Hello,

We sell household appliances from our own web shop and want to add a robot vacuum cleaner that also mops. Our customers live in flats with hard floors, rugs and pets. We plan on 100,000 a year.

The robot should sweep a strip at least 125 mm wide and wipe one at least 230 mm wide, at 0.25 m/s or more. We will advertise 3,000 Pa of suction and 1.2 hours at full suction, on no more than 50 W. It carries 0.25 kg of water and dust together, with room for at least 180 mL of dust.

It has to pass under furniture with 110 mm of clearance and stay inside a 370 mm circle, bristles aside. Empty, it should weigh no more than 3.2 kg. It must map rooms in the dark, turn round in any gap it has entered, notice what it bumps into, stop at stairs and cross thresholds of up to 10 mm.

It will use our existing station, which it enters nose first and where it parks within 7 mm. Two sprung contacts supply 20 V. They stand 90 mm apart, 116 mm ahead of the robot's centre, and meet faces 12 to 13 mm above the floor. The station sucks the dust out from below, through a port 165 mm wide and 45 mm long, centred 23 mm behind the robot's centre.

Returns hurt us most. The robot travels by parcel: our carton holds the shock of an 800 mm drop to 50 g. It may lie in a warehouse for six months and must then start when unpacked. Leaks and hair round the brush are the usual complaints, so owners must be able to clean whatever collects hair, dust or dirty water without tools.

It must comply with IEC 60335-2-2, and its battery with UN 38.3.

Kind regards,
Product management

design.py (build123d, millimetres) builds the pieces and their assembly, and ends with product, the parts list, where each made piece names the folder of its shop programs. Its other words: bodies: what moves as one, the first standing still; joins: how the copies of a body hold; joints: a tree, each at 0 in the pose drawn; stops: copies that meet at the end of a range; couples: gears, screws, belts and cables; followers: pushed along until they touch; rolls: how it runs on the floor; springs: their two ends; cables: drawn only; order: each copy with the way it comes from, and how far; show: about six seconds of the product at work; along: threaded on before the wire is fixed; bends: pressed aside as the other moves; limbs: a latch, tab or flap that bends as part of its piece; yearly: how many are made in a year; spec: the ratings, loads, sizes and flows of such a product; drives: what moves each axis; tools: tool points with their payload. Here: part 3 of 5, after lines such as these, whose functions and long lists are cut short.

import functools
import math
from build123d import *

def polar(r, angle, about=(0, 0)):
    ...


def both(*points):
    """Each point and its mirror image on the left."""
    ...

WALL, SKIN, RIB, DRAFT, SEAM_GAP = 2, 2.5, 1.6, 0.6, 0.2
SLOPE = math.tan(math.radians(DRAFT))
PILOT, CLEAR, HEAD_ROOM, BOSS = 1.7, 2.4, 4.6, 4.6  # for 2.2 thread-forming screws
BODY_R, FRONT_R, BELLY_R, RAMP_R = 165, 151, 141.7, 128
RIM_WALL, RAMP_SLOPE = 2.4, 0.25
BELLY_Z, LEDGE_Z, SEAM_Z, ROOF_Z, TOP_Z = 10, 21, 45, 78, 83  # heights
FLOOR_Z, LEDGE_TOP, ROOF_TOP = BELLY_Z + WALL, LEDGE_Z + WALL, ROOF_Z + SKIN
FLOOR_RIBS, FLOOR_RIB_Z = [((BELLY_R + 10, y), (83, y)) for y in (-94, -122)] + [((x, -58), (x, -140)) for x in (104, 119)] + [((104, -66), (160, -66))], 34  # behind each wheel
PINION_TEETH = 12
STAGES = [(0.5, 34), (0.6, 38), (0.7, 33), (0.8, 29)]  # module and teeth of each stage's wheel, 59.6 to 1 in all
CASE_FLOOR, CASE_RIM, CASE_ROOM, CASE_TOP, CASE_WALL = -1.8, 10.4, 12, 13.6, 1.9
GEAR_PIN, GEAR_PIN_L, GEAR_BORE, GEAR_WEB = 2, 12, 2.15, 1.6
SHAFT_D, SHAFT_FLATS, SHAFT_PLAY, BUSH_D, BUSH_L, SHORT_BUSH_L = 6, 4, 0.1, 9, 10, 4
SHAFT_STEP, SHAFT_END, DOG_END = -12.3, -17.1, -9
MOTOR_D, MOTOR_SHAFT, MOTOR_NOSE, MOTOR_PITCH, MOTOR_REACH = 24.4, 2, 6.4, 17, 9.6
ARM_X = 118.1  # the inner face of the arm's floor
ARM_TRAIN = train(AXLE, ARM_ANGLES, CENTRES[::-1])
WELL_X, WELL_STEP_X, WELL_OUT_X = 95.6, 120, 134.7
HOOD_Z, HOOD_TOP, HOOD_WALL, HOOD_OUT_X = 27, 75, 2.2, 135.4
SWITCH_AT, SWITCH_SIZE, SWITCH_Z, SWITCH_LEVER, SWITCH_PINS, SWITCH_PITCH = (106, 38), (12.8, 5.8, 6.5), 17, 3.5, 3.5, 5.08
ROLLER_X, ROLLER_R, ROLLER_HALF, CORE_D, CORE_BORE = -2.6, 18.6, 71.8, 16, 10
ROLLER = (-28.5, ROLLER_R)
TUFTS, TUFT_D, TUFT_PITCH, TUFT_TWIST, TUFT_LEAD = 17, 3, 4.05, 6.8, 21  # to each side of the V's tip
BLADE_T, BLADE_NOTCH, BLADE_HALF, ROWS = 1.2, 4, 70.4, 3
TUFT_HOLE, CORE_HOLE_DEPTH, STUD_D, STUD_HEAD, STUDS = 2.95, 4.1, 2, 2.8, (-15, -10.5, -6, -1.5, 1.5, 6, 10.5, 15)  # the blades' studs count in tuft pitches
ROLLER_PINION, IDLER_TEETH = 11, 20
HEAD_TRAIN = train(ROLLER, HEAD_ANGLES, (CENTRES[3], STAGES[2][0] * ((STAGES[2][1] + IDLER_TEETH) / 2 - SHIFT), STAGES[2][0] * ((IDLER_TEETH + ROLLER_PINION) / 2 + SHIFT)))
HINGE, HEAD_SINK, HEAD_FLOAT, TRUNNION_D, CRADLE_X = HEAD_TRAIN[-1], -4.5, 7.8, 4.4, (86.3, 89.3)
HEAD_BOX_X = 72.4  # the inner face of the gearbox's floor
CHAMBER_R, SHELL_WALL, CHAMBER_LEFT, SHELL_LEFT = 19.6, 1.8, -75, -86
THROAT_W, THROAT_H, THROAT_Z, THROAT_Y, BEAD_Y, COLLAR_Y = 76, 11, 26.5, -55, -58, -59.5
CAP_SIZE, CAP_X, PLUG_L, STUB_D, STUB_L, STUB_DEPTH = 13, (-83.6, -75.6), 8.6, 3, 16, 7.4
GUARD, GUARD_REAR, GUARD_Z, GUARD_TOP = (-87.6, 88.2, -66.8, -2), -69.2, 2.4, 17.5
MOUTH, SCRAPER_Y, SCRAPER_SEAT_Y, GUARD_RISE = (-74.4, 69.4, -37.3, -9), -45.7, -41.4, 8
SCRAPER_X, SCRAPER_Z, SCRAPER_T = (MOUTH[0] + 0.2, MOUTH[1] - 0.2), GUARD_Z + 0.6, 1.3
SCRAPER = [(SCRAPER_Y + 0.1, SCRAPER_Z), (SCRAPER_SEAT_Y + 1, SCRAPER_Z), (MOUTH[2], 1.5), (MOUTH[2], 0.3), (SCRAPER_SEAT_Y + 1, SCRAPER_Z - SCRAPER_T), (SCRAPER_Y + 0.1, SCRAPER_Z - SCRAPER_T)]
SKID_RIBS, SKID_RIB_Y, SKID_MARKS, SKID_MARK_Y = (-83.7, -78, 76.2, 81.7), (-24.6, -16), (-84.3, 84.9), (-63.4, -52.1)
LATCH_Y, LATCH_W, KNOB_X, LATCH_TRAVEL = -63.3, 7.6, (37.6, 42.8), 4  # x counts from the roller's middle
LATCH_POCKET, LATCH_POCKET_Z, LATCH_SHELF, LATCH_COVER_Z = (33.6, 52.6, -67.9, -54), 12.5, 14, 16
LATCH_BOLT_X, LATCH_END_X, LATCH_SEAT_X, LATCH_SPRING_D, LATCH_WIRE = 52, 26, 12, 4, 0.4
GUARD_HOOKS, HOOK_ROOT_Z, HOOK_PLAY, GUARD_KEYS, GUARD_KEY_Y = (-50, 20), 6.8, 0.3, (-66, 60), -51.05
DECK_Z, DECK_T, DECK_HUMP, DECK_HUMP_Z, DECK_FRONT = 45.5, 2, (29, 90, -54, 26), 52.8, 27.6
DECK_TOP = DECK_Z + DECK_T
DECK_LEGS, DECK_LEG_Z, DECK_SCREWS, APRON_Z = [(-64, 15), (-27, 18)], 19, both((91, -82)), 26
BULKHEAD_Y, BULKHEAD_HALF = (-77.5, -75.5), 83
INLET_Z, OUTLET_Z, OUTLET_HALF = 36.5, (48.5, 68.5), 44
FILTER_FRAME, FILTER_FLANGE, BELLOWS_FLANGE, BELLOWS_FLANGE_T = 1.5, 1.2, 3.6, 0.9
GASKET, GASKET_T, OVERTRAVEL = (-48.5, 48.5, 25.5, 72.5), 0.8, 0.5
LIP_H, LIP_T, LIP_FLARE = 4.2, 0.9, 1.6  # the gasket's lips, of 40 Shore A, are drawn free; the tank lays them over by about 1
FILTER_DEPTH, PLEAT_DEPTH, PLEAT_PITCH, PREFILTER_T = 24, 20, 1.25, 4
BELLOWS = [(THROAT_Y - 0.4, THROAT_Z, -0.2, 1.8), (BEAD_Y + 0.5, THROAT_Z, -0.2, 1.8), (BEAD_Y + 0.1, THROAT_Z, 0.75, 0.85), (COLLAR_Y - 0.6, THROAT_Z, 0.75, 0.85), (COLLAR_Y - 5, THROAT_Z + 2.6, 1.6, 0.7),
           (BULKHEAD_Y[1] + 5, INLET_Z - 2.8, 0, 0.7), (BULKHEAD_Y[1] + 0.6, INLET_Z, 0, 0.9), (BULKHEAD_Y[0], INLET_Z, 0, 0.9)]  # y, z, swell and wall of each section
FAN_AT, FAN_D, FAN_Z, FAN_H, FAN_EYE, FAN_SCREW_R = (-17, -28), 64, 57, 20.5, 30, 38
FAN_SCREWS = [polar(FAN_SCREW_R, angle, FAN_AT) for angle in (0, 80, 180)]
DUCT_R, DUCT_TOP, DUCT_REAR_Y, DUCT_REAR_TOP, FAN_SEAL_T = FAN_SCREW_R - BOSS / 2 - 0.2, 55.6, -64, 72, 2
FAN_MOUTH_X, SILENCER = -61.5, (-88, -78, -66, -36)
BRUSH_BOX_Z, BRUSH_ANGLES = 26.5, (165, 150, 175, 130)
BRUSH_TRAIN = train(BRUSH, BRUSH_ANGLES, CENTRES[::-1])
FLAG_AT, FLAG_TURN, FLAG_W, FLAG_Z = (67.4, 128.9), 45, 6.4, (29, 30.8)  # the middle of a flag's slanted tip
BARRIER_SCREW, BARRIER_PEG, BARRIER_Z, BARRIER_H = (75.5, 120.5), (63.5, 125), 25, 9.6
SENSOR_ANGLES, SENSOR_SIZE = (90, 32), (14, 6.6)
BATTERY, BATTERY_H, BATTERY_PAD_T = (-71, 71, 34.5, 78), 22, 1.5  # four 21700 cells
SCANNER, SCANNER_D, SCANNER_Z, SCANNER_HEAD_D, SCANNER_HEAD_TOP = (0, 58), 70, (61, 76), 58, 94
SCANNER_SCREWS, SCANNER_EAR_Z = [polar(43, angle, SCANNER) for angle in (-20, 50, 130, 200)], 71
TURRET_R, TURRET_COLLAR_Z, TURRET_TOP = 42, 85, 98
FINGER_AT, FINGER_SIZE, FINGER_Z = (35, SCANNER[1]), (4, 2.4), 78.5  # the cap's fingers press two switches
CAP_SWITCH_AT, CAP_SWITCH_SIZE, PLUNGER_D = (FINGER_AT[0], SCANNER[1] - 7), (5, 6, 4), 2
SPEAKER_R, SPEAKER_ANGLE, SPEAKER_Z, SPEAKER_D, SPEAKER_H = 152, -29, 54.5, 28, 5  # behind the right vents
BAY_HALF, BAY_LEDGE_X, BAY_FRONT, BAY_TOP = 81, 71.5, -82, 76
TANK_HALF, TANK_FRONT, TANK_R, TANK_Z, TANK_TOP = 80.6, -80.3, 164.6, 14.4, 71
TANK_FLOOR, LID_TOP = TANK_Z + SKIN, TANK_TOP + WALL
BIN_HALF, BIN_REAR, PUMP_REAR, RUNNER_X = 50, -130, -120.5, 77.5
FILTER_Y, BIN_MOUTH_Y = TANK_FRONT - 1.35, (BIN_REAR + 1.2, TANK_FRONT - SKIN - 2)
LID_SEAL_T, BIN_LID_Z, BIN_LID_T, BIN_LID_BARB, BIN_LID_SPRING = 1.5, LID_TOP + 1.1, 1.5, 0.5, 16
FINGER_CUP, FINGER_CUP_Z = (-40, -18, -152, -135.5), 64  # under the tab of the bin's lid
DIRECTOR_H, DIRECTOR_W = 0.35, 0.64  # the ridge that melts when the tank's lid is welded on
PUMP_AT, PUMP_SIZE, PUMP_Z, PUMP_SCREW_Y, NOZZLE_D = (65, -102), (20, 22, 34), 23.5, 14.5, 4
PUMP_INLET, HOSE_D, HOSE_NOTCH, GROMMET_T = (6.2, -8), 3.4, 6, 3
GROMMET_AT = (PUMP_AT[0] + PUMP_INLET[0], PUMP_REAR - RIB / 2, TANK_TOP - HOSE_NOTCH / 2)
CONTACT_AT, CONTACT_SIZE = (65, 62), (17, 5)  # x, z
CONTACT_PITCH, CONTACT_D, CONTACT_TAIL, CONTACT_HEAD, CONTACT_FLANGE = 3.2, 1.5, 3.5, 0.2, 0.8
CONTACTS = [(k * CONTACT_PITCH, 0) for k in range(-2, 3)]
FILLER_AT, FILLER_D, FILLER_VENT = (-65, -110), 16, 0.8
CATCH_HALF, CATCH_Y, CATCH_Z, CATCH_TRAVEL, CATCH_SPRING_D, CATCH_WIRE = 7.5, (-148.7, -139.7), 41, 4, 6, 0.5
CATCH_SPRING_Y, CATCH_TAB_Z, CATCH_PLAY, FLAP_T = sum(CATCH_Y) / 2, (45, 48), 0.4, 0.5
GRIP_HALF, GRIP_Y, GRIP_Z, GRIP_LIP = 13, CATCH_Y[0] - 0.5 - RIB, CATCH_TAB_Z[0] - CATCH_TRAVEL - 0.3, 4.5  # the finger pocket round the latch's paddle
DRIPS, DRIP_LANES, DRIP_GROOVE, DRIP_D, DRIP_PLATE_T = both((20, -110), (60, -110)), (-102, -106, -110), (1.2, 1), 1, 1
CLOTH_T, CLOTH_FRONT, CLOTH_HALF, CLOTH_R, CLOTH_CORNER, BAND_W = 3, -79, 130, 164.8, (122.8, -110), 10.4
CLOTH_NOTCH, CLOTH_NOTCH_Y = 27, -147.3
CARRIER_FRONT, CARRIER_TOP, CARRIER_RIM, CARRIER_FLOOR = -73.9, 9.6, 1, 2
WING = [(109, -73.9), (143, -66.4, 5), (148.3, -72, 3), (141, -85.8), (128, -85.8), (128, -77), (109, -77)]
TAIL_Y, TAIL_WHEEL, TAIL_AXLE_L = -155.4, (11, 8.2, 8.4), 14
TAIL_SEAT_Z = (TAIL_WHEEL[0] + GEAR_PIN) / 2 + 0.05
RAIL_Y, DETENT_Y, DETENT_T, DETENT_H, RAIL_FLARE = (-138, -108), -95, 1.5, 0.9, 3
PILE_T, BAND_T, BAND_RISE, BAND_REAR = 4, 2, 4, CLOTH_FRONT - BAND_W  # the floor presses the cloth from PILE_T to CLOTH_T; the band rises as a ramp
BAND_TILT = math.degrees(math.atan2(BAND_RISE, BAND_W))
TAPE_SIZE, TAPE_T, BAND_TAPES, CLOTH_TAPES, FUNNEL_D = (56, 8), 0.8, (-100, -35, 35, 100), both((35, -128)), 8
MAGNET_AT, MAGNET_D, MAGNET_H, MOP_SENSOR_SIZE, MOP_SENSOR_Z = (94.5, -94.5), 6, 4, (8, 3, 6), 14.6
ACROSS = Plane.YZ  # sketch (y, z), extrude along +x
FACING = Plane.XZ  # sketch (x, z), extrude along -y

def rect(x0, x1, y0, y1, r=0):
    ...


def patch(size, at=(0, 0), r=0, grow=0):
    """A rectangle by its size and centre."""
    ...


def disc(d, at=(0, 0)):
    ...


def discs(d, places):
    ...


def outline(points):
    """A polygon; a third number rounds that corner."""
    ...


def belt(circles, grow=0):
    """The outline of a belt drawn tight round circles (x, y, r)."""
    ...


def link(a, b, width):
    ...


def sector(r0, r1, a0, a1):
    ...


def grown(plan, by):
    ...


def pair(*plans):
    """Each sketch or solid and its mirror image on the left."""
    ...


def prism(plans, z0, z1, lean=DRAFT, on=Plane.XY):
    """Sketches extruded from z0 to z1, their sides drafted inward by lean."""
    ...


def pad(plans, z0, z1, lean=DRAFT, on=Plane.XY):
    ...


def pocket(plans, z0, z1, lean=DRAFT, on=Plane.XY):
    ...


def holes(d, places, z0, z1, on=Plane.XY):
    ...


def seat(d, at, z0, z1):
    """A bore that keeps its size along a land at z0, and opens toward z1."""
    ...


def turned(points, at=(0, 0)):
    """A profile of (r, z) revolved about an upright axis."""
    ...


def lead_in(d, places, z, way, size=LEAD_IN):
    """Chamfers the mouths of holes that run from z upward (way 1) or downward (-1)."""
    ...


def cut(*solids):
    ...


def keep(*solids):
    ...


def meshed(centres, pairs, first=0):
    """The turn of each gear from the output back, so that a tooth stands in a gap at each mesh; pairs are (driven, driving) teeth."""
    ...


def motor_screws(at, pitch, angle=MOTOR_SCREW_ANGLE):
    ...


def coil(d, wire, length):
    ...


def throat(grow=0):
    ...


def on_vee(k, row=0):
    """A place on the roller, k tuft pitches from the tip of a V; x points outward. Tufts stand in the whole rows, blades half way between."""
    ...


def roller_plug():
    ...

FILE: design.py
def make_roller_drive_plug():
    """Its face is z = 0. The socket flares along its flats, so that the roller tilts out."""
    depth = -(DOG_END - CASE_FLOOR) - (HEAD_BOX_X + CASE_FLOOR - ROLLER_X - ROLLER_HALF) + 0.6
    with BuildPart() as p:
        roller_plug()
        cut(prism(disc(SHAFT_D - 0.2), -depth, 0, -7)[0] & prism(patch((10, SHAFT_FLATS + 0.06)), -depth, 0, -DRAFT)[0])
    return p.part


def make_roller_end_plug():
    with BuildPart() as p:
        roller_plug()
        seat(STUB_D - 0.05, (0, 0), -STUB_DEPTH, 0)
        lead_in(STUB_D + 0.1, [(0, 0)], 0, -1)
    return p.part


def make_roller_cap():
    """Along z from its inner face; the square keeps it from turning."""
    with BuildPart() as p:
        pad(patch((CAP_SIZE, CAP_SIZE), r=3), 0, CAP_X[1] - CAP_X[0])
        holes(2 * STUB_D - 0.05, [(0, 0)], 0, 6)
        holes(STUB_D + 0.6, [(0, 0)], 6, 10)
        lead_in(2 * STUB_D - 0.05, [(0, 0)], 0, 1)
    return p.part


def vee(section, half):
    """A section swept along both legs of a V that winds round the roller."""
    leg = Solid.extrude_linear_with_rotation(section.face(), (0, 0, 0), (0, 0, half), -half / TUFT_PITCH * TUFT_TWIST)
    return [leg, leg.mirror(Plane.XY)]


def make_roller_blade():
    foot = sector(CORE_D / 2 + 0.03, CORE_D / 2 + 1, -14, 14)
    with BuildPart() as p:
        add(vee(foot + rect(CORE_D / 2 + 0.5, ROLLER_R - 0.05, -BLADE_T / 2, BLADE_T / 2), BLADE_HALF))
        pocket(rect(ROLLER_R - 7, ROLLER_R + 3, -BLADE_NOTCH / 2, BLADE_NOTCH / 2, 1), -5, 5, 0, FACING)
        for k in STUDS:  # barbed studs button through the core's wall: they set the twist and take the peel
            neck, root, under = STUD_D / 2 - 0.02, CORE_D / 2 + 0.6, CORE_BORE / 2 - (ROLLER_HALF - abs(k) * TUFT_PITCH) * SLOPE - 0.3
            add(on_vee(k) * Rot(0, 90, 0) * turned([(0, root), (neck, root), (neck, under), (STUD_HEAD / 2, under), (STUD_HEAD / 2, under - 0.3), (0.6, under - 1.3), (0, under - 1.3)]))
    return p.part


def make_roller_tuft():
    """Along x; the tufting machine drives it into its hole with a wire staple."""
    with BuildPart() as p:
        pad(disc(TUFT_D), CORE_BORE / 2 + 0.05, ROLLER_R - 0.06, 0, ACROSS)
    return p.part


def guard_slope(rise, wider=0):
    """What lies under the rising rear of the guard, between its skids."""
    z = SCRAPER_Z + rise
    slope = outline([(-72, 0), (SCRAPER_Y, 0), (SCRAPER_Y, z), (-72, z + (GUARD_RISE - GUARD_Z) * 1.1)])
    return prism(slope, -95, 95, 0, ACROSS)[0] & prism(rect(MOUTH[0] - wider - 0.02, MOUTH[1] + wider + 0.02, -80, 0), 0, GUARD_TOP)[0]

def guard_body(inset):
    """Flat skids at both ends; between them the rear rises."""
    x0, x1, y0, y1 = GUARD
    z, left, right = GUARD_Z + inset, MOUTH[0] + inset, MOUTH[1] - inset
    with BuildPart() as p:
        pad(outline([(x0 + inset, y0 + inset), (left, y0 + inset), (left, GUARD_REAR + 0.75 * inset), (right, GUARD_REAR + 0.75 * inset), (right, y0 + inset), (x1 - inset, y0 + inset),
                     (x1 - inset, y1 - inset, 2.2 - inset), (x0 + inset, y1 - inset, 2.2 - inset)]), GUARD_TOP + inset, z)
        ends = [outline([(-72, 0), (y0 + 3, 0), (y0 + 3, z), (-72, z + 8)]), outline([(MOUTH[3], 0), (2, 0), (2, z + 2.6), (MOUTH[3], z)])]
        cut(guard_slope(inset, inset), *prism(ends, -95, 95, 0, ACROSS))
    return p.part


def at_latches(*plans):
    return [Pos(ROLLER_X, 0) * plan for plan in pair(*plans)]


def hook_notches(front):
    return prism([rect(x - 5.2, x + 5.2, GUARD[3] - 2.8, front) for x in GUARD_HOOKS], HOOK_ROOT_Z, GUARD_TOP + 6, -DRAFT)


def make_guard():
    x0, x1, y0, y1 = LATCH_POCKET
    floor, right = GUARD_Z + RIB, HEAD_BOX_X + CASE_FLOOR
    half = LATCH_W / 2
    with BuildPart() as room:
        add(guard_body(RIB))
        pocket(at_latches(rect(x0 - RIB, x1 + RIB, y0 - 3, y1 + RIB)), GUARD_Z, LATCH_SHELF)
        pocket(rect(MOUTH[0] - RIB, MOUTH[1] + 1, SCRAPER_Y - 5.2, SCRAPER_Y - 3.6), GUARD_Z, GUARD_TOP + 2)  # rear wall of the roller's chamber
        pocket(rect(CAP_X[0] + 2, CAP_X[0] + 3.8, ROLLER[0] - 7, ROLLER[0] + 7) + rect(CAP_X[1] - 2.8, CAP_X[1] - 1, ROLLER[0] - 7, ROLLER[0] + 7), GUARD_Z, ROLLER[1] - CAP_SIZE / 2 - 0.05)
        pocket(at_latches(rect(LATCH_SEAT_X - RIB, LATCH_SEAT_X, GUARD_REAR, LATCH_Y + 3.7), rect(LATCH_SEAT_X - 1, LATCH_END_X - LATCH_TRAVEL - 0.3, LATCH_Y + 2.3, LATCH_Y + 3.7),
                          rect(LATCH_SEAT_X - 1, LATCH_END_X - LATCH_TRAVEL - 0.3, LATCH_Y - 5, LATCH_Y - 2.3)), GUARD_Z, LATCH_COVER_Z)  # troughs of the springs
        pocket(at_latches(rect(LATCH_SEAT_X + 3, LATCH_SEAT_X + 4.4, LATCH_Y - 3, LATCH_Y + 3)), GUARD_Z, LATCH_SHELF - LATCH_SPRING_D / 2 - 0.2, 0)
        pocket(at_latches(rect(x0 - 1, x1 - 1, LATCH_Y + half + 0.2, LATCH_Y + half + 1.6)), LATCH_SHELF - 1, LATCH_COVER_Z, 0)  # guides of the latches
    with BuildPart() as p:
        add(guard_body(0))
        cut(room.part)
        pad([rect(x - 0.6, x + 0.6, *SKID_RIB_Y, 0.5) for x in SKID_RIBS], GUARD_Z + 0.5, GUARD_Z - 0.7, 0)
        cut(*hook_notches(GUARD[3] + 1))
        y, z = GUARD[3], GUARD_TOP + SHELL_WALL + HOOK_PLAY
        pocket(outline([(y - 0.95, GUARD_TOP), (y + 0.5, GUARD_TOP - 0.8), (y + 0.5, GUARD_TOP)]), -95, 95, 0, ACROSS)  # the front wall's top is relieved, so that the guard swings about the line under its hooks
        for x in GUARD_HOOKS:  # loose hooks over the shell's flange: swung open by 6 degrees, the guard slides back out of them
            pad(outline([(y - 3.2, GUARD_Z + 2), (y - 1, GUARD_Z + 2.6), (y - 1, HOOK_ROOT_Z), (y - 1.9, HOOK_ROOT_Z), (y - 1.9, z), (y - 0.8, z), (y - 0.8, z + 0.3), (y - 2.1, z + 2.2), (y - 3, z + 2.2)]), x - 4, x + 4, 0, ACROSS)
        cut(*prism(rect(MOUTH[0], MOUTH[1], SCRAPER_SEAT_Y, MOUTH[3]), GUARD_Z - 1, floor + 2, 0),
            *prism(rect(MOUTH[0], MOUTH[1], SCRAPER_Y, MOUTH[2]), GUARD_Z - 1, SCRAPER_Z, 0),  # seat of the scraper
            *prism(at_latches(rect(x0, x1, y0, y1)), GUARD_Z, LATCH_POCKET_Z),
            *prism(at_latches(rect(x0 - RIB - 0.1, KNOB_X[1], LATCH_Y - half - 0.15, LATCH_Y + half + 0.15)), LATCH_POCKET_Z, LATCH_SHELF + 1, 0),
            *prism(rect(right - 0.4, GUARD[1] - 1.9, ROLLER[0], 0) + rect(right, GUARD[1] + 1, GUARD[3] - 4, 0), GUARD_TOP - 5.6, GUARD_TOP + 1, -DRAFT),  # room for the gearbox
            *prism([rect(x - 2.3, x + 2.3, *SKID_MARK_Y, 0.8) for x in SKID_MARKS], GUARD_Z - 1, GUARD_Z + 0.3, 0),
            *[mark & guard_slope(0.3) for mark in prism(at_latches(Pos(0, LATCH_Y + 3) * outline([(26.2, 0), (30, -2.3), (30, 2.3)])), GUARD_Z, GUARD_TOP, 0)])  # arrows
    return p.part


def make_scraper():
    """A rubber lip along the rear of the mouth."""
    with BuildPart() as p:
        pad(outline(SCRAPER), *SCRAPER_X, 0, ACROSS)
    return p.part


def make_guard_latch():
    """x counts from the roller's middle, y from the latch's."""
    half, under, top, barb = LATCH_W / 2, LATCH_SHELF + 0.1, LATCH_COVER_Z - 0.1, GUARD_TOP + SHELL_WALL + 0.1
    with BuildPart() as p:
        pad(rect(LATCH_END_X, LATCH_BOLT_X, -half, half), under, top, 0)
        pad(rect(*KNOB_X, -half, half, 1), under, GUARD_RISE - 1.8)
        pad([rect(LATCH_POCKET[0] - 0.6, KNOB_X[0] + 1, side * 1, side * 2.4) for side in (1, -1)], under, LATCH_POCKET_Z + 0.1, 0)
        pad(rect(LATCH_END_X, LATCH_END_X + RIB, -half, half), under, LATCH_SHELF - LATCH_SPRING_D / 2, 0)
        pad(outline([(LATCH_BOLT_X - 2, top), (LATCH_BOLT_X, top), (LATCH_BOLT_X, barb), (LATCH_BOLT_X + 2.2, barb), (LATCH_BOLT_X + 2.2, barb + 0.6), (LATCH_BOLT_X - 0.8, barb + 4), (LATCH_BOLT_X - 1.9, barb + 4)]), -2.5, 2.5, 0, FACING)
        pocket(rect(KNOB_X[0] + 1.5, KNOB_X[1] - 1.5, -half + 1.5, half - 1.5), top, GUARD_RISE - 0.3)
    return p.part


def make_latch_cover():
    reach = LATCH_BOLT_X - 2 - LATCH_TRAVEL - 0.3
    with BuildPart() as p:
        pad(rect(ROLLER_X - reach, ROLLER_X + reach, LATCH_Y - 4.5, LATCH_Y + LATCH_W / 2 + 1.6), LATCH_COVER_Z, GUARD_TOP - 0.1, 0)
    return p.part


def make_latch_spring():
    return coil(LATCH_SPRING_D, LATCH_WIRE, LATCH_END_X - LATCH_SEAT_X)


def inlet(grow):
    return Pos(0, INLET_Z - THROAT_Z) * throat(grow)


def outlet(grow=0):
    return rect(-OUTLET_HALF - grow, OUTLET_HALF + grow, OUTLET_Z[0] - grow, OUTLET_Z[1] + grow, 2 + grow)


def bellows_ring(y, z, grow):
    return FACING.location * Pos(0, z - THROAT_Z, -y) * throat(grow).face()


def bellows_bore():
    with BuildPart() as p:
        loft([bellows_ring(y, z, fold + 1.2) for y, z, fold, wall in BELLOWS], ruled=True)
    return p.part


def make_bellows():
    """A cuff that is stretched over the bead of the head's collar, a rising hose with one fold, a neck and a flange that lies flush in the bulkhead."""
    rear = BULKHEAD_Y[0]
    with BuildPart() as p:
        loft([bellows_ring(y, z, fold + 1.2 + wall) for y, z, fold, wall in BELLOWS], ruled=True)
        pad(inlet(BELLOWS_FLANGE), -rear, -rear - BELLOWS_FLANGE_T, 0, FACING)
        cut(bellows_bore())
    return p.part


# ================================================================ air way
def make_deck():
    x0, x1, y0, y1 = DECK_HUMP
    side, rear, keeper = WELL_X - HOOD_WALL - 0.8, BULKHEAD_Y[1], HINGE[1] + TRUNNION_D / 2 + 0.2
    half = [(BULKHEAD_HALF + 2.8, rear + 1.4), (BULKHEAD_HALF + 2.8, DECK_SCREWS[0][1] - 4), (side + 2, DECK_SCREWS[0][1] - 4), (side + 2, -60), (side, -58), (side, 21), (75, DECK_FRONT)]
    with BuildPart() as p:
        pad(outline([(BAY_HALF - 0.5, rear), (BAY_HALF - 0.5, rear + 1.4), *half, *[(-x, y) for x, y in half[::-1]], (0.5 - BAY_HALF, rear + 1.4), (0.5 - BAY_HALF, rear)]), DECK_Z, DECK_TOP, 0)
        pad(outline([(x0 - DECK_T, y0 - DECK_T), (x1 + DECK_T, y0 - DECK_T), (x1 + DECK_T, 21), (75, DECK_FRONT), (x0 - DECK_T, DECK_FRONT)]), DECK_TOP, DECK_HUMP_Z + DECK_T)
        pocket(outline([(x0, y0), (x1, y0), (x1, 19.8), (74.7, y1), (x0, y1)]), DECK_Z, DECK_HUMP_Z)
        pad(rect(-72, 68, y1 - 0.1, DECK_FRONT) - rect(14, 26, 20, 30), DECK_Z, APRON_Z, 0.5)  # apron, with a gap for the motor's lead
        pad(discs(9, DECK_LEGS), DECK_Z, DECK_LEG_Z)
        pocket(discs(6, DECK_LEGS), DECK_TOP, DECK_LEG_Z + WALL)
        pad(rect(-CRADLE_X[1], -CRADLE_X[0] - 0.4, HINGE[0] - 4, HINGE[0] + 4), DECK_Z, keeper)  # keepers over the trunnions
        pad(rect(CRADLE_X[0] + 0.4, CRADLE_X[1] + 0.9, HINGE[0] - 4, HINGE[0] + 4), DECK_HUMP_Z + 0.5, keeper)
        pad(discs(BOSS + 0.2, FAN_SCREWS), DECK_TOP, FAN_Z)
        pad(Pos(*FAN_AT) * sector(DUCT_R - RIB - 1.4, DUCT_R - RIB - 0.15, 30, 150), DECK_TOP, DECK_TOP + 1.2, 0)  # tongue that locates the duct
        pocket(rect(14.5, 25.5, 17, 30, 2), DECK_Z, DECK_TOP, 0)  # way of the motor's lead
        holes(PILOT, FAN_SCREWS, FAN_Z, FAN_Z - 8)
        holes(CLEAR, DECK_LEGS, DECK_LEG_Z, DECK_LEG_Z + WALL)
        holes(CLEAR, DECK_SCREWS, DECK_Z, DECK_TOP)
    return p.part


def make_fan_duct():
    rear, r = BULKHEAD_Y[1], DUCT_R
    box = lambda inset, back: rect(-OUTLET_HALF - RIB + inset, OUTLET_HALF + RIB - inset, rear - back, DUCT_REAR_Y - inset)
    low = lambda inset, back: disc(2 * (r - inset), FAN_AT) + outline([(-OUTLET_HALF - RIB + inset, rear - back), (FAN_AT[0] + r - 3 - inset, rear - back), (FAN_AT[0] + r - 3 - inset, FAN_AT[1]), (-OUTLET_HALF - RIB + inset, FAN_AT[1])])
    with BuildPart() as p:
        add([*prism(low(0, 3), DECK_TOP, DUCT_TOP), *prism(box(0, 3), DECK_TOP, DUCT_REAR_TOP)])
        cut(*prism(low(RIB, 5), DECK_TOP, DUCT_TOP - RIB), *prism(box(RIB, 5), DECK_TOP, DUCT_REAR_TOP - RIB), *prism(rect(-60, 60, rear - 9, rear), DECK_TOP, DUCT_REAR_TOP, 0))
        holes(FAN_EYE, [FAN_AT], DUCT_TOP - RIB, DUCT_TOP)
    return p.part


def make_bulkhead():
    """Sketched in (x, z), built toward -y from its front face."""
    t, (z0, z1), pitch = BULKHEAD_Y[1] - BULKHEAD_Y[0], OUTLET_Z, (OUTLET_HALF - FILTER_FRAME + RIB / 2) / 4
    with BuildPart() as p:
        pad(rect(-BULKHEAD_HALF, BULKHEAD_HALF, FLOOR_Z, ROOF_Z - 0.1), 0, t, 0)
        pad(pair(rect(RUNNER_X - 2.6, RUNNER_X - 1, 38, 50)), t, BULKHEAD_Y[1] - tank_front(50) - OVERTRAVEL, 0)  # ribs that stop the tank when it is pushed home
        pocket([patch((pitch - RIB, z1 - z0 - 2 * FILTER_FRAME), ((k - 3.5) * pitch, (z0 + z1) / 2), 1) for k in range(8)], 0, t, 0)
        pocket(inlet(2.05), 0, t, 0)
        pocket(inlet(BELLOWS_FLANGE + 0.1), t - BELLOWS_FLANGE_T, t, 0)
        pocket(patch(CONTACT_SIZE, CONTACT_AT), 0, t, 0)
    return p.part


def make_bin_gasket():
    """A thin flared lip round the inlet and one round the outlet, which the suction draws tight; its back covers the seam of the bellows."""
    with BuildPart() as p:
        pad(rect(*GASKET, 4) - inlet(1.2) - outlet(-FILTER_FRAME), 0, GASKET_T, 0)
        for plan, root in ((inlet, 1.2), (outlet, -FILTER_FRAME)):
            flare = -math.degrees(math.atan2(LIP_FLARE, LIP_H - GASKET_T))
            add(prism(plan(root + LIP_T), GASKET_T, LIP_H, flare)[0] - prism(plan(root), GASKET_T, LIP_H, flare)[0])
    return p.part


def make_prefilter():
    """Washable open-cell foam in the mouth of the filter's frame."""
    with BuildPart() as p:
        pad(rect(-OUTLET_HALF + FILTER_FRAME - 0.3, OUTLET_HALF - FILTER_FRAME + 0.3, OUTLET_Z[0] + FILTER_FRAME - 0.3, OUTLET_Z[1] - FILTER_FRAME + 0.3, 0.6), 0, PREFILTER_T, 0)
    return p.part


def make_fan_seal():
    with BuildPart() as p:
        pad(disc(FAN_EYE + 14) - disc(FAN_EYE), 0, FAN_SEAL_T, 0)
    return p.part


def make_silencer():
    x0, x1, y0, y1 = SILENCER
    with BuildPart() as p:
        pad(patch((y1 - y0, ROOF_Z - DECK_TOP - 1), r=2), 0, x1 - x0, 0)
    return p.part


# ================================================================ bin and tank
def tank_plan(inset=0):
    return rect(-TANK_HALF + inset, TANK_HALF - inset, -180, TANK_FRONT - inset) & disc(2 * (TANK_R - inset))


def tank_front(z):
    return TANK_FRONT - (TANK_TOP - z) * SLOPE


def catch_plan(grow=0):
    return rect(-CATCH_HALF - grow, CATCH_HALF + grow, CATCH_Y[0] - grow, CATCH_Y[1] + grow, 1)


def water_plan():
    walls = [rect(-BIN_HALF - RIB, 100, PUMP_REAR - RIB, -70), rect(-BIN_HALF - RIB, BIN_HALF + RIB, BIN_REAR - RIB, -70, 4.6),
             rect(-CATCH_HALF - 2, CATCH_HALF + 2, -180, CATCH_Y[1] + 2, 2), rect(-GRIP_HALF - RIB, GRIP_HALF + RIB, -180, GRIP_Y + RIB)]
    return tank_plan(WALL) - walls


def drip_ways():
    """From the pump to the middle, and from there by two forks to the four jets, so that each has as long a way."""
    feed, trunk, twig = DRIP_LANES
    near, far = DRIPS[0][0], DRIPS[2][0]
    fork, width = (near + far) / 2, DRIP_GROOVE[0]
    return link(PUMP_AT, (0, feed), width) + [link((0, feed), (0, trunk), width), link((-fork, trunk), (fork, trunk), width), *pair(link((fork, trunk), (fork, twig), width), link((near, twig), (far, twig), width))]


def make_tank():
    """The station empties the bin through the roller's mouth, so the tank's floor is unbroken."""
    inner = TANK_FRONT - SKIN
    bin_plan = rect(-BIN_HALF, BIN_HALF, BIN_REAR, inner, 3)
    pump_plan = rect(BIN_HALF + RIB, TANK_HALF - SKIN, PUMP_REAR, inner, 2)
    pump_screws = [(PUMP_AT[0], PUMP_AT[1] + side * PUMP_SCREW_Y) for side in (1, -1)]
    with BuildPart() as p:
        pad(tank_plan(), TANK_TOP, TANK_Z)
        pad(pair(rect(RUNNER_X - 1, RUNNER_X + 1, -138, inner)), TANK_Z + 0.5, FLOOR_Z)
        pocket([water_plan(), bin_plan, pump_plan, catch_plan(0.5)], TANK_TOP, TANK_FLOOR)
        pad([rect(-0.8, 0.8, CATCH_Y[0] - 1, CATCH_Y[1] + 1), rect(-CATCH_HALF - 1, CATCH_HALF + 1, CATCH_SPRING_Y - 0.8, CATCH_SPRING_Y + 0.8)], TANK_FLOOR, CATCH_Z - CATCH_TRAVEL, 0.5)
        pad(discs(BOSS + 0.2, pump_screws), TANK_FLOOR, PUMP_Z)
        pad(disc(NOZZLE_D + 3.4, PUMP_AT), TANK_FLOOR, TANK_FLOOR + 3, 0)  # the pump's nozzle is bedded here in sealant
        holes(PILOT, pump_screws, PUMP_Z, TANK_FLOOR)
        seat(NOZZLE_D + 0.15, PUMP_AT, TANK_Z, TANK_FLOOR + 3)
        lead_in(NOZZLE_D + 0.2, [PUMP_AT], TANK_FLOOR + 3, -1)
        pocket(drip_ways(), TANK_Z, TANK_Z + DRIP_GROOVE[1], 0)
        pocket([inlet(0.3), outlet(), patch(CONTACT_SIZE, CONTACT_AT)], -TANK_FRONT - 1, -inner + 1, 0, FACING)
        pocket(outlet(FILTER_FLANGE + 0.1), -TANK_FRONT - 1, -FILTER_Y, 0, FACING)
        pocket(rect(-GRIP_HALF, GRIP_HALF, -170, GRIP_Y) + rect(-5.6, 5.6, -170, CATCH_Y[0] + 0.5), TANK_TOP, GRIP_Z)  # finger pocket, cored from below
        pocket(rect(-GRIP_HALF + 0.4, GRIP_HALF - 0.4, -TANK_R + 3.2, GRIP_Y - 0.3, 1), TANK_Z, GRIP_Z - WALL)
        pocket(patch((HOSE_NOTCH, 2 * RIB), GROMMET_AT), TANK_TOP - HOSE_NOTCH, TANK_TOP, -DRAFT)  # notch for the hose's grommet
        pocket(tank_plan(-1), TANK_TOP - DIRECTOR_H, TANK_TOP, 0)
    return p.part


def make_drip_plate():
    """It closes the water ways under the tank; the pump works in bursts, which fill all four jets."""
    with BuildPart() as p:
        pad(rect(-DRIPS[2][0] - 4, PUMP_AT[0] + 3.8, DRIP_LANES[2] - 4, DRIP_LANES[0] + 4, 2), TANK_Z - DRIP_PLATE_T, TANK_Z, 0)
        holes(DRIP_D, DRIPS, TANK_Z - DRIP_PLATE_T, TANK_Z)
    return p.part


def make_hose_grommet():
    """Bedded in sealant; the notch and the welded lid squeeze it by an eighth."""
    with BuildPart() as p:
        pad(patch((HOSE_NOTCH, HOSE_NOTCH), grow=0.4) - disc(HOSE_D), 0, GROMMET_T, 0)
    return p.part


def bin_mouth(grow=0):
    return rect(-BIN_HALF - grow, BIN_HALF + grow, BIN_MOUTH_Y[0] - grow, BIN_MOUTH_Y[1] + grow, 3 + grow)


def make_tank_lid():
    """It is drawn standing on its energy directors, before the weld melts them down."""
    w, front, side = DIRECTOR_W / 2, TANK_FRONT - SKIN / 2, TANK_HALF - SKIN / 2
    round_water = grown(water_plan(), RIB / 2 + w) - grown(water_plan(), RIB / 2 - w)
    dry_walls = [rect(-BIN_HALF + 0.5, side - 1, front - w, front + w), *[rect(x - w, x + w, PUMP_REAR + 0.5, front - 1) for x in (BIN_HALF + RIB / 2, side)]]
    with BuildPart() as p:
        pad(tank_plan(), TANK_TOP, LID_TOP, 0)
        pad(tank_plan() - disc(2 * TANK_R - 2 * RIB), LID_TOP, BAY_TOP - 0.4)
        pad([round_water, *dry_walls], TANK_TOP, TANK_TOP - DIRECTOR_H, 35)
        pad([rect(-TANK_HALF + WALL + 0.15, -TANK_HALF + WALL + 1.4, -130, -95), rect(TANK_HALF - SKIN - 1.4, TANK_HALF - SKIN - 0.15, -112, -90),
             rect(-74, -56, TANK_FRONT - WALL - 1.4, TANK_FRONT - WALL - 0.15), sector(TANK_R - WALL - 1.4, TANK_R - WALL - 0.15, -82, -66)], TANK_TOP, TANK_TOP - 2, 0)  # tongues that locate the weld
        pad(grown(rect(*FINGER_CUP, 3), RIB), TANK_TOP, FINGER_CUP_Z - RIB)
        pocket(rect(*FINGER_CUP, 3), LID_TOP, FINGER_CUP_Z)
        pocket([bin_mouth(), disc(FILLER_D, FILLER_AT), rect(-5.2, 5.2, CATCH_Y[0] + 2.4, CATCH_Y[0] + 7.2)], TANK_TOP, LID_TOP, 0)
    return p.part


def bin_lid_slit():
    return prism(rect(-BIN_LID_SPRING, BIN_LID_SPRING, BIN_MOUTH_Y[0] - 1, BIN_MOUTH_Y[0] + 2), BIN_LID_Z - 1.1, BIN_LID_Z, 0)[0]


def make_bin_lid():
    """A square barb hooks under the tank's lid at the front; the ramped one at the rear stands on a length of skirt that is slit free to spring."""
    foot, b = TANK_TOP - 1.8, BIN_LID_BARB
    barb = lambda y, out, top, tip: outline([(y - out * 0.8, top), (y - out * 0.25, top), (y + out * b, tip), (y + out * b, TANK_TOP - 0.7), (y - out * 0.25, foot), (y - out * 0.8, foot)])
    with BuildPart() as p:
        pad(bin_mouth(3) + rect(FINGER_CUP[0] + 1, FINGER_CUP[1] - 1, FINGER_CUP[3] - 5, BIN_REAR + 3, 3), BIN_LID_Z, BIN_LID_Z + BIN_LID_T, 0)
        pad(bin_mouth(-0.12) - bin_mouth(-1.4), BIN_LID_Z, foot)
        pad([barb(BIN_MOUTH_Y[0], -1, TANK_TOP + 0.2, TANK_TOP - b - 0.05), barb(BIN_MOUTH_Y[1], 1, TANK_TOP - 0.05, TANK_TOP - 0.05)], -5, 5, 0, ACROSS)
        cut(bin_lid_slit())
    return p.part


def make_bin_lid_seal():
    with BuildPart() as p:
        pad(bin_mouth(2) - bin_mouth(0.4), 0, LID_SEAL_T, 0)
    return p.part


def make_filler_plug():
    """A bead holds it in; a pinhole lets air follow the water."""
    r = FILLER_D / 2
    with BuildPart() as p:
        add(turned([(0, LID_TOP + 1.6), (r + 3, LID_TOP + 1.6), (r + 3, LID_TOP), (r + 0.3, LID_TOP), (r + 0.3, TANK_TOP), (r + 0.7, TANK_TOP - 0.5), (r - 0.5, TANK_TOP - 2), (r - 2, TANK_TOP - 2), (r - 2, LID_TOP), (0, LID_TOP)]))
        pad(link((0, 0), (0, -r - 6), 7), LID_TOP + 0.4, LID_TOP + 1.6, 0)
        holes(FILLER_VENT, [(0, 0)], LID_TOP, LID_TOP + 1.6)
    return p.part


def make_tank_latch():
    """A finger in the pocket presses the paddle down, and draws the tank out by the paddle's lip."""
    y0, top = CATCH_Y[0], ROOF_Z + 0.2
    with BuildPart() as p:
        pad(catch_plan(), CATCH_TAB_Z[0], TANK_TOP)
        pad(catch_plan(), CATCH_TAB_Z[0], CATCH_Z)
        paddle = rect(-GRIP_HALF + 0.7, GRIP_HALF - 0.7, -170, GRIP_Y - 0.7) & disc(2 * TANK_R - 0.4)
        pad(paddle + rect(-5, 5, GRIP_Y - 1, y0 + 1), *CATCH_TAB_Z, 0)
        pad(paddle - disc(2 * TANK_R - 4), CATCH_TAB_Z[1], CATCH_TAB_Z[1] + GRIP_LIP)
        pad(outline([(y0 + 2.6, TANK_TOP), (y0 + 7, TANK_TOP), (y0 + 6.95, BAY_TOP - 1), (y0 + 3.6, top), (y0 + 2.67, top)]), -5, 5, 0, ACROSS)
        pocket(disc(CATCH_SPRING_D + 0.9, (0, CATCH_SPRING_Y)), CATCH_Z, TANK_TOP - WALL)
        pocket(pair(rect(4.7, CATCH_HALF - 1.3, y0 + 1.3, CATCH_Y[1] - 1.3)), CATCH_Z, CATCH_Z + 8)
    return p.part


def make_tank_latch_spring():
    return coil(CATCH_SPRING_D, CATCH_WIRE, TANK_TOP - WALL - CATCH_Z + CATCH_TRAVEL)


def make_inlet_flap():
    """Its tongue fills the inlet and swings both ways: in for the robot's fan, out for the station's."""
    with BuildPart() as p:
        pad(patch((THROAT_W, THROAT_H), r=3) + rect(-THROAT_W / 2 + 3, THROAT_W / 2 - 3, 0, THROAT_H / 2 + 5, 1), 0, FLAP_T, 0)
    return p.part


# ================================================================ mop
def mop_plan(grow=0):
    x, y = CLOTH_CORNER
    r, corner = CLOTH_R + grow, math.degrees(math.atan2(y, x))
    side = [(CLOTH_HALF + grow, CLOTH_FRONT), (CLOTH_HALF - 1.9 + grow, (y + CLOTH_FRONT) / 2 - 1.5), polar(r, corner)]
    with BuildSketch() as s:
        with BuildLine():
            ThreePointArc(*side)
            ThreePointArc(side[2], (0, -r), (-side[2][0], side[2][1]))
            ThreePointArc(*[(-u, v) for u, v in side[::-1]])
            Line((-side[0][0], CLOTH_FRONT), side[0])
        make_face()
    return s.sketch


def make_mop_cloth():
    rim = -math.sqrt(CLOTH_R**2 - CLOTH_NOTCH**2)
    notch = outline([(-CLOTH_NOTCH - 8, rim - 6.2), (0, CLOTH_NOTCH_Y + 6.2, 23), (CLOTH_NOTCH + 8, rim - 6.2)])
    with BuildPart() as p:
        pad(mop_plan() - notch - rect(-140, 140, BAND_REAR, 0), 0, PILE_T, 0)  # microfibre with a loop back, drawn into the carrier by as much as the floor presses it
    return p.part


def make_mop_band():
    """Loop-backed webbing along the cloth's leading edge; its seam lies on the x axis."""
    with BuildPart() as p:
        pad(Pos(0, -BAND_REAR) * mop_plan() + rect(-CLOTH_HALF, CLOTH_HALF, BAND_W, math.hypot(BAND_W, BAND_RISE)) & rect(-140, 140, 0, 20), 0, BAND_T, 0)
    return p.part


def make_hook_tape():
    with BuildPart() as p:
        pad(patch(TAPE_SIZE), 0, TAPE_T, 0)
    return p.part


def band_room(rise, half):
    """What lies under the slope on which the band rises."""
    z = CLOTH_T + rise
    return prism(outline([(BAND_REAR, 0), (BAND_REAR, z), (CLOTH_FRONT + 0.2, z + BAND_RISE * (BAND_W + 0.2) / BAND_W), (CLOTH_FRONT + 0.2, 0)]), -half, half, 0, ACROSS)[0]


def tail_opening():
    d, width, edge = TAIL_WHEEL
    return prism(patch((width + 0.8, 20), (0, TAIL_Y)) & disc(d + 1.4, (0, TAIL_Y)), CLOTH_T, d / 2 + 2.2)[0]


def make_mop_carrier():
    floor, axle = CLOTH_T + CARRIER_FLOOR, (TAIL_Y, TAIL_WHEEL[0] / 2)
    web, lip = BAY_LEDGE_X - 0.2, FLOOR_Z + 0.1
    ramp = [(CLOTH_FRONT + 0.2, BAND_RISE - 0.1), (CLOTH_FRONT + 0.8, BAND_RISE - 0.1), (CARRIER_FRONT, 6.4)]  # the nose carries the band's slope on, and covers its edge
    detent = outline([(web - DETENT_T, RAIL_Y[1] - 1), (web - 0.1, RAIL_Y[1] - 1), (web, DETENT_Y - 2.3), (web + DETENT_H, DETENT_Y - 1.2), (web + DETENT_H, DETENT_Y + 0.2), (web, DETENT_Y + 2.5), (web - DETENT_T, DETENT_Y + 2.5)])
    plan = lambda inset: mop_plan(CARRIER_RIM - inset) + rect(-CLOTH_HALF - CARRIER_RIM + inset + 0.5, CLOTH_HALF + CARRIER_RIM - inset - 0.5, CLOTH_FRONT - 1, CARRIER_FRONT - 2.2 - inset)
    with BuildPart() as wing:
        pad(outline([(105, 6.4), (129, 6.4), (152, 15.2), (152, 17.2), (128.6, CARRIER_TOP - 1.2), (105, CARRIER_TOP - 1.2)]), 60, 90, 0, FACING)
        keep(*prism(outline(WING), 5, 20, 0))
    with BuildPart() as p:
        pad(plan(0), CARRIER_TOP, CLOTH_T)
        pocket(outline([(CLOTH_FRONT + 0.2, 0), *ramp, (CARRIER_FRONT, 0)]), -140, 140, 0, ACROSS)
        pad(outline([*ramp, (CARRIER_FRONT, CARRIER_TOP - 1.2), (CARRIER_FRONT - 2.2, CARRIER_TOP), (CLOTH_FRONT + 0.2, CARRIER_TOP)]), -128, 128, 0, ACROSS)
        cut(band_room(0, 140))
        add(pair(wing.part))
        pad(discs(8, both((CLOTH_HALF + 1.5, CLOTH_FRONT - 0.6))), CARRIER_TOP, CLOTH_T + 1.5, 20)  # guards at the band's ends
        cut(prism(plan(1.7) & rect(-140, 140, -180, CLOTH_FRONT - 1.5), CARRIER_TOP, floor)[0] - band_room(CARRIER_FLOOR, 140))
        # hooks that ride on the ledges of the bay, sprung detents, forward stops, a funnel under each jet, the magnet's seat, ribs, seats of the tail axle
        add([*pair(*prism(outline([(web - 2, floor), (web - 0.1, floor), (web, lip), (web + 3.6, lip), (web + 3.6, lip + 1.8), (web - 1.9, lip + 1.8)]), -RAIL_Y[1], -RAIL_Y[0], 0, FACING)),
             *prism(pair(detent), floor, FLOOR_Z),
             *prism(pair(rect(36, 56, BAY_FRONT - 0.2 - RIB, BAY_FRONT - 0.2)), floor, FLOOR_Z),
             *prism(discs(FUNNEL_D + 2, DRIPS), floor, floor + 2, 0),
             *prism(disc(MAGNET_D + 2.8, MAGNET_AT), floor, floor + MAGNET_H),
             *prism(pair(rect(100, 101.2, -130.5, -77)), floor, CARRIER_TOP),
             *prism(pair(rect(TAIL_WHEEL[1] / 2 + 0.3, TAIL_AXLE_L / 2 + 1.6, TAIL_Y - 3.5, TAIL_Y + 3.5)), floor, TAIL_SEAT_Z, 0)])
        cut(*prism(pair(rect(web - 0.1, web + 3.8, *RAIL_Y) + rect(web - 2.8, web + 3.8, RAIL_Y[1], DETENT_Y + 4)), CLOTH_T, floor, 0),
            *prism(discs(FUNNEL_D / 2, DRIPS), CLOTH_T, floor, 0),
            *prism(discs(FUNNEL_D, DRIPS), floor + 2, floor, 45),
            *prism(disc(MAGNET_D + 0.1, MAGNET_AT), floor, floor + MAGNET_H, -DRAFT),
            *prism([patch(TAPE_SIZE, at, grow=0.3) for at in CLOTH_TAPES], CLOTH_T, CLOTH_T + TAPE_T, 0),
            *pair(*prism(outline([(RAIL_Y[1] - 6, lip), (RAIL_Y[1], lip), (RAIL_Y[1], lip + 1.2)]), web, web + 4, 0, ACROSS)),  # the hooks' noses are ramped and pointed
            *prism(pair(outline([(web + 1.2, RAIL_Y[1]), (web + 4, RAIL_Y[1]), (web + 4, RAIL_Y[1] - 6)])), lip, lip + 2, 0),
            band_room(0, CLOTH_HALF + 0.3),
            tail_opening(),
            *prism(link(axle, (TAIL_Y, CARRIER_TOP), GEAR_PIN + 0.1), -TAIL_AXLE_L / 2 - 0.2, TAIL_AXLE_L / 2 + 0.2, 0, ACROSS))
    return p.part


def make_tail_hood():
    """It covers the tail roller and holds its axle down."""
    d, width, edge = TAIL_WHEEL
    room = patch((width + 1, d + 1.2), (0, TAIL_Y), 1)
    with BuildPart() as p:
        pad(grown(room, 1.4), TAIL_SEAT_Z, d + 1.9)
        pad(patch((TAIL_AXLE_L + 3.2, 7), (0, TAIL_Y)), TAIL_SEAT_Z, TAIL_SEAT_Z + RIB, 0)
        pocket(room, TAIL_SEAT_Z, d + 0.5)
    return p.part


# ================================================================ bought parts
def pan_screw(d, length, head_d, head_h, point):
    """Pan head with a cross recess; it bears on z = 0."""
    with BuildPart() as p:
        add(turned([(0, -length), (point[0] / 2, -length), (d / 2, point[1] - length), (d / 2, 0), (head_d / 2, 0), (head_d / 2, 0.55 * head_h), (head_d / 3, head_h), (0, head_h)]))
        pocket(patch((0.55 * head_d, 0.15 * head_d)) + patch((0.15 * head_d, 0.55 * head_d)), head_h, 0.3 * head_h, 0)
    return p.part


def dowel(d, length):
    with BuildPart() as p:
        add(turned([(0, 0), (0.4 * d, 0), (d / 2, 0.1 * d), (d / 2, length - 0.1 * d), (0.4 * d, length), (0, length)]))
    return p.part


def sleeve(bore, d, length):
    with BuildPart() as p:
        pad(disc(d) - disc(bore), 0, length, 0)
    return p.part


def motor_can(d, length, nose, pitch, shaft, encoder=False):
    """The face is z = 0 and the shaft points to +z; its screw holes lie on x."""
    with BuildPart() as p:
        add(turned([(0, 1.5), (nose / 2, 1.5), (nose / 2, 0), (d / 2, 0, 0.8), (d / 2, -length, 0.5), (nose / 2, -length), (nose / 2, -length - 1.5), (0, -length - 1.5)]))
        pad(pair(rect(d / 2 - 4, d / 2 - 3.5, -1, 1)), -length, -length - 3, 0)  # solder tags
        if encoder:
            pad(disc(d - 1.4), -length - 1.5, -length - 2.7, 0)  # board with the Hall sensor
            pad(rect(-2, 2, 7, 8.6), -length - 2.7, -length - 6, 0)
        holes(shaft + 0.1, [(0, 0)], 2, -length - 3)
        holes(2.5, motor_screws((0, 0), pitch, 0), 0, -4)
    return p.part


def motor_rotor(length, shaft, encoder=False):
    with BuildPart() as p:
        pad(disc(shaft), MOTOR_REACH, -length - (6 if encoder else 1.4), 0)
        if encoder:
            pad(disc(12), -length - 3.4, -length - 6, 0)  # magnet disc
    return p.part


def tapped(pitch):
    return [{"male": False, "d": 2.5, "pitch": 0.45, "from": [x, y, 0], "to": [x, y, -4]} for x, y in motor_screws((0, 0), pitch, 0)]

def make_drop_switch():
    """A microswitch; its base is z = 0, and its pins point down."""
    with BuildPart() as p:
        pad(patch(SWITCH_SIZE), 0, SWITCH_SIZE[2], 0)
        pad([patch((0.5, 1), (x, 0)) for x in (-SWITCH_PITCH, 0, SWITCH_PITCH)], 0, -SWITCH_PINS, 0)
    return p.part


def make_drop_switch_lever():
    """The wheel's motor presses it down in the last third of the wheel's drop."""
    top, tip, half = SWITCH_SIZE[2], SWITCH_SIZE[2] + SWITCH_LEVER, SWITCH_PITCH
    with BuildPart() as p:
        pad(outline([(-half, top), (half, tip - 0.3), (half, tip), (-half, top + 0.3)]), -1.6, 1.6, 0, FACING)
    return p.part


def make_fan_housing():
    """A slim centrifugal blower; its eye looks down from z = 0 and its mouth to -x."""
    r, ears = FAN_D / 2, [(x - FAN_AT[0], y - FAN_AT[1]) for x, y in FAN_SCREWS]
    mouth = lambda inset: rect(FAN_MOUTH_X - FAN_AT[0] - inset, 0, -r + inset, -r + 19 - inset)
    with BuildPart() as p:
        pad(disc(FAN_D) + mouth(0), 0, FAN_H, 0)
        pad([link(ear, (0, 0), 7) for ear in ears], 0, WALL, 0)
        pocket(disc(FAN_D - 3) + mouth(1.5), 1.5, FAN_H - 4, 0)
        holes(FAN_EYE, [(0, 0)], 0, 1.5)
        holes(3.1, [(0, 0)], FAN_H - 4, FAN_H - 0.5)
        holes(CLEAR, ears, 0, WALL)
    return p.part


def make_fan_impeller():
    top = FAN_H - 4.3
    with BuildPart() as p:
        pad(disc(FAN_D - 12), top - 1.2, top, 0)
        pad(disc(16), top - 1.2, 8, 12)
        pad(disc(3), top, FAN_H - 0.6, 0)
        pad([link(polar(13, a), polar(FAN_D / 2 - 7, a - 42), 0.9) for a in range(0, 360, 40)], 2.5, top - 1, 0)
    return p.part


def make_scanner_base():
    z0, z1 = SCANNER_Z
    with BuildPart() as p:
        pad(belt([(*SCANNER, SCANNER_D / 2), (SCANNER[0], SCANNER[1] + 42, 13)]), z0, z1, 0)
        pad(disc(MOTOR_D, (SCANNER[0], SCANNER[1] + 42)), z0, z0 - 6, 0)  # belt motor
        pad([link(ear, SCANNER, 7) for ear in SCANNER_SCREWS], SCANNER_EAR_Z - WALL, SCANNER_EAR_Z, 0)
        holes(30.2, [SCANNER], z1, z1 - 8)
        holes(CLEAR, SCANNER_SCREWS, SCANNER_EAR_Z - WALL, SCANNER_EAR_Z)
    return p.part


def make_cap_switch():
    """It hangs from z = 0, and its plunger points to +y."""
    w, l, h = CAP_SWITCH_SIZE
    with BuildPart() as p:
        pad(patch((w, l)), -h, 0, 0)
        holes(PLUNGER_D + 0.1, [(0, -h / 2)], -l / 2, l / 2 - 0.6, FACING)
    return p.part


def make_cap_switch_plunger():
    """It is drawn pressed in by 0.5, and its spring returns the cap."""
    z = TURRET_COLLAR_Z - WALL - CAP_SWITCH_SIZE[2] / 2
    tip = FINGER_AT[1] - FINGER_SIZE[1] / 2 + (TURRET_TOP - 1.5 - z - PLUNGER_D / 2) * SLOPE - CAP_SWITCH_AT[1]
    with BuildPart() as p:
        pad(disc(PLUNGER_D, (0, -CAP_SWITCH_SIZE[2] / 2)), -tip, 0.5, 0, FACING)
    return p.part


def make_mop_sensor():
    """Its back is y = 0."""
    w, t, h = MOP_SENSOR_SIZE
    with BuildPart() as p:
        pad(rect(-w / 2, w / 2, 0, t), 0, h, 0)
    return p.part


def make_magnet():
    with BuildPart() as p:
        pad(disc(MAGNET_D), 0, MAGNET_H, 0)
    return p.part


def make_scanner_head():
    z, r = SCANNER_Z[1], SCANNER_HEAD_D / 2
    with BuildPart() as p:
        add(turned([(0, z - 7.9), (15, z - 7.9), (15, z + 0.3), (r, z + 0.3), (r, SCANNER_HEAD_TOP, 2), (0, SCANNER_HEAD_TOP)], SCANNER))
        holes(6.5, both((11, TURRET_COLLAR_Z + 4)), -SCANNER[1] - r, -SCANNER[1] - r + 6, FACING)  # laser and lens
    return p.part


def make_battery():
    x0, x1, y0, y1 = BATTERY
    with BuildPart() as p:
        pad(rect(y0, y1, FLOOR_Z, FLOOR_Z + BATTERY_H, 10), x0, x1, 0, ACROSS)
    return p.part


def make_light_barrier():
    """A fork that lies on its side; the beam stands 1.2 inside the flag's tip. A peg keeps it from turning on its screw."""
    fork = Pos(*FLAG_AT) * Rot(0, 0, FLAG_TURN)
    with BuildPart() as p:
        pad(fork * rect(-7.6, 0.8, -3, 3), BARRIER_Z, BARRIER_Z + BARRIER_H, 0)
        pad(link(BARRIER_SCREW, (FLAG_AT[0] - 1, FLAG_AT[1] - 3.5), 5.4), BARRIER_Z, BARRIER_Z + RIB, 0)
        pad(disc(PILOT - 0.1, BARRIER_PEG), BARRIER_Z, BARRIER_Z - 2, 0)
        pocket(fork * rect(-4.8, 1, -4, 4), FLAG_Z[0] - 1, FLAG_Z[1] + 1, 0)
        holes(CLEAR, [BARRIER_SCREW], BARRIER_Z, BARRIER_Z + RIB)
    return p.part


def make_infrared_sensor():
    """It looks along +x; its waist sits in a notch of the chassis's wall."""
    w, h = SENSOR_SIZE
    with BuildPart() as p:
        pad([rect(FRONT_R - 9, FRONT_R - RIM_WALL - 0.25, -w / 2 - 2, w / 2 + 2), rect(FRONT_R - 4, FRONT_R + 1, -w / 2, w / 2), rect(FRONT_R - 0.1, FRONT_R + 1.5, -w / 2 - 1.5, w / 2 + 1.5)], SEAM_Z - h, SEAM_Z, 0)
        holes(4, both((3.4, SEAM_Z - h / 2)), FRONT_R + 1.5, FRONT_R + 0.5, ACROSS)
    return p.part


def make_speaker():
    with BuildPart() as p:
        r = SPEAKER_D / 2
        add(turned([(0, 0), (r, 0), (r, SPEAKER_H), (r - 1.5, SPEAKER_H), (4, SPEAKER_H - 2), (0, SPEAKER_H - 1.2)]))
    return p.part


def make_filter():
    """Pleated cartridge, sketched in (x, z); its flange lies on z = 0."""
    z0, z1 = OUTLET_Z
    with BuildPart() as p:
        pad(outlet(0.03), 0, FILTER_DEPTH, 0)  # the frame's foam edge is drawn squeezed in its opening
        pad(outlet(FILTER_FLANGE), 0, -FILTER_FLANGE, 0)
        pocket(rect(-OUTLET_HALF + FILTER_FRAME, OUTLET_HALF - FILTER_FRAME, z0 + FILTER_FRAME, z1 - FILTER_FRAME), -2, FILTER_DEPTH, 0)
        folds = [(k * PLEAT_PITCH - OUTLET_HALF + 1, (PLEAT_DEPTH - 3) * (k % 2)) for k in range(round((2 * OUTLET_HALF - 2) / PLEAT_PITCH) + 1)]
        pad(outline([*folds, *[(x, y + 3) for x, y in folds[::-1]]]), -z1 + 1, -z0 - 1, 0, FACING)
    return p.part


def make_pump():
    w, l, h = PUMP_SIZE
    screws = [(0, side * PUMP_SCREW_Y) for side in (1, -1)]
    with BuildPart() as p:
        pad(patch((w, l), r=4), PUMP_Z, PUMP_Z + 14, 0)
        pad(disc(w - 4), PUMP_Z + 14, PUMP_Z + h, 0)
        pad(link(*screws, 6.4), PUMP_Z, PUMP_Z + RIB, 0)
        pad(discs(NOZZLE_D, [(0, 0)]), PUMP_Z, TANK_Z + DRIP_GROOVE[1], 0)
        pad(disc(3, PUMP_INLET), PUMP_Z + 14, PUMP_Z + 20, 0)  # inlet
        holes(1.6, [(0, 0)], FLOOR_Z, PUMP_Z + 5)
        holes(CLEAR, screws, PUMP_Z, PUMP_Z + RIB)
    return p.part


def contact_block(wall):
    """Sketched in (x, z); its flange lies on z = 0, where the pins' force presses it to its wall."""
    with BuildPart() as p:
        pad(patch(CONTACT_SIZE, grow=-0.05), 0, -wall - 1, 0)
        pad(patch(CONTACT_SIZE, grow=1), 0, CONTACT_FLANGE, 0)
        holes(CONTACT_D - 0.03, CONTACTS, -wall - 1, CONTACT_FLANGE)
    return p.part


def contact_pin(wall, tip, d):
    """A pin through its block, with a solder tail behind."""
    with BuildPart() as p:
        pad(disc(CONTACT_D), -wall - CONTACT_TAIL, CONTACT_FLANGE, 0)
        pad(disc(d), CONTACT_FLANGE, CONTACT_FLANGE + tip, 0)
    return p.part


# ================================================================ places
UPWARD = Rot(180, 0, 0)  # a screw that is driven from below
TRAIN_PAIRS = [(teeth, PINION_TEETH) for module, teeth in STAGES[::-1]]
HEAD_PAIRS = [(STAGES[3][1], PINION_TEETH), (STAGES[2][1], IDLER_TEETH), (IDLER_TEETH, ROLLER_PINION)]
SIDES = {"right": 1, "left": -1}
HEAD_BOX = Plane((HEAD_BOX_X, 0, 0), x_dir=(0, 1, 0), z_dir=(1, 0, 0)).location
BRUSH_BOX = Pos(0, 0, BRUSH_BOX_Z)
ROLLER_PLACE = Plane((ROLLER_X, *ROLLER), x_dir=(0, 1, 0), z_dir=(1, 0, 0)).location
TANK_LEAN = Rot(-DRAFT, 0, 0)
ROLLER_TURN = ROLLER_PLACE * Rot(0, 0, TUFT_LEAD - 90)
BAND_PLACE = Pos(0, BAND_REAR) * Rot(BAND_TILT, 0, 0)
CAP_SWITCH_Z, MOP_SENSOR_Y = TURRET_COLLAR_Z - WALL, FLOOR_RIBS[0][0][1] + (RIB + 0.1) / 2 - (MOP_SENSOR_Z - BELLY_Z) * SLOPE


def on_arm(side, at=(0, 0), w=0, turn=0):
    """A place on a wheel arm: at (y, z), w outboard of the arm's floor."""
    return Plane((side * ARM_X, 0, 0), x_dir=(0, side, 0), z_dir=(side, 0, 0)).location * Pos(side * at[0], at[1], w) * Rot(0, 0, turn)


def arm_gear(side, k):
    """Gear k of a wheel's train, counted from the output."""
    return on_arm(side, ARM_TRAIN[k], 0, meshed([(side * y, z) for y, z in ARM_TRAIN], TRAIN_PAIRS)[k])


def brush_gear(k):
    return BRUSH_BOX * Pos(*BRUSH_TRAIN[k]) * Rot(0, 0, meshed(BRUSH_TRAIN, TRAIN_PAIRS)[k])


def head_gear(k):
    return HEAD_BOX * Pos(*HEAD_TRAIN[k]) * Rot(0, 0, meshed(HEAD_TRAIN, HEAD_PAIRS, 90)[k])


def along_x(x, y, z):
    return Pos(x, y, z) * Rot(0, 90, 0)


def facing(x, y, z):
    return Pos(x, y, z) * FACING.location


if __name__ == "__main__":
    screw, big_screw, motor_screw = pan_screw(2.2, 6.5, 4.2, 1.83, (0.4, 1.76)), pan_screw(2.9, 9.5, 5.5, 2.41, (0.6, 2.32)), pan_screw(2.5, 5, 5, 2.1, (1.9, 0.3))
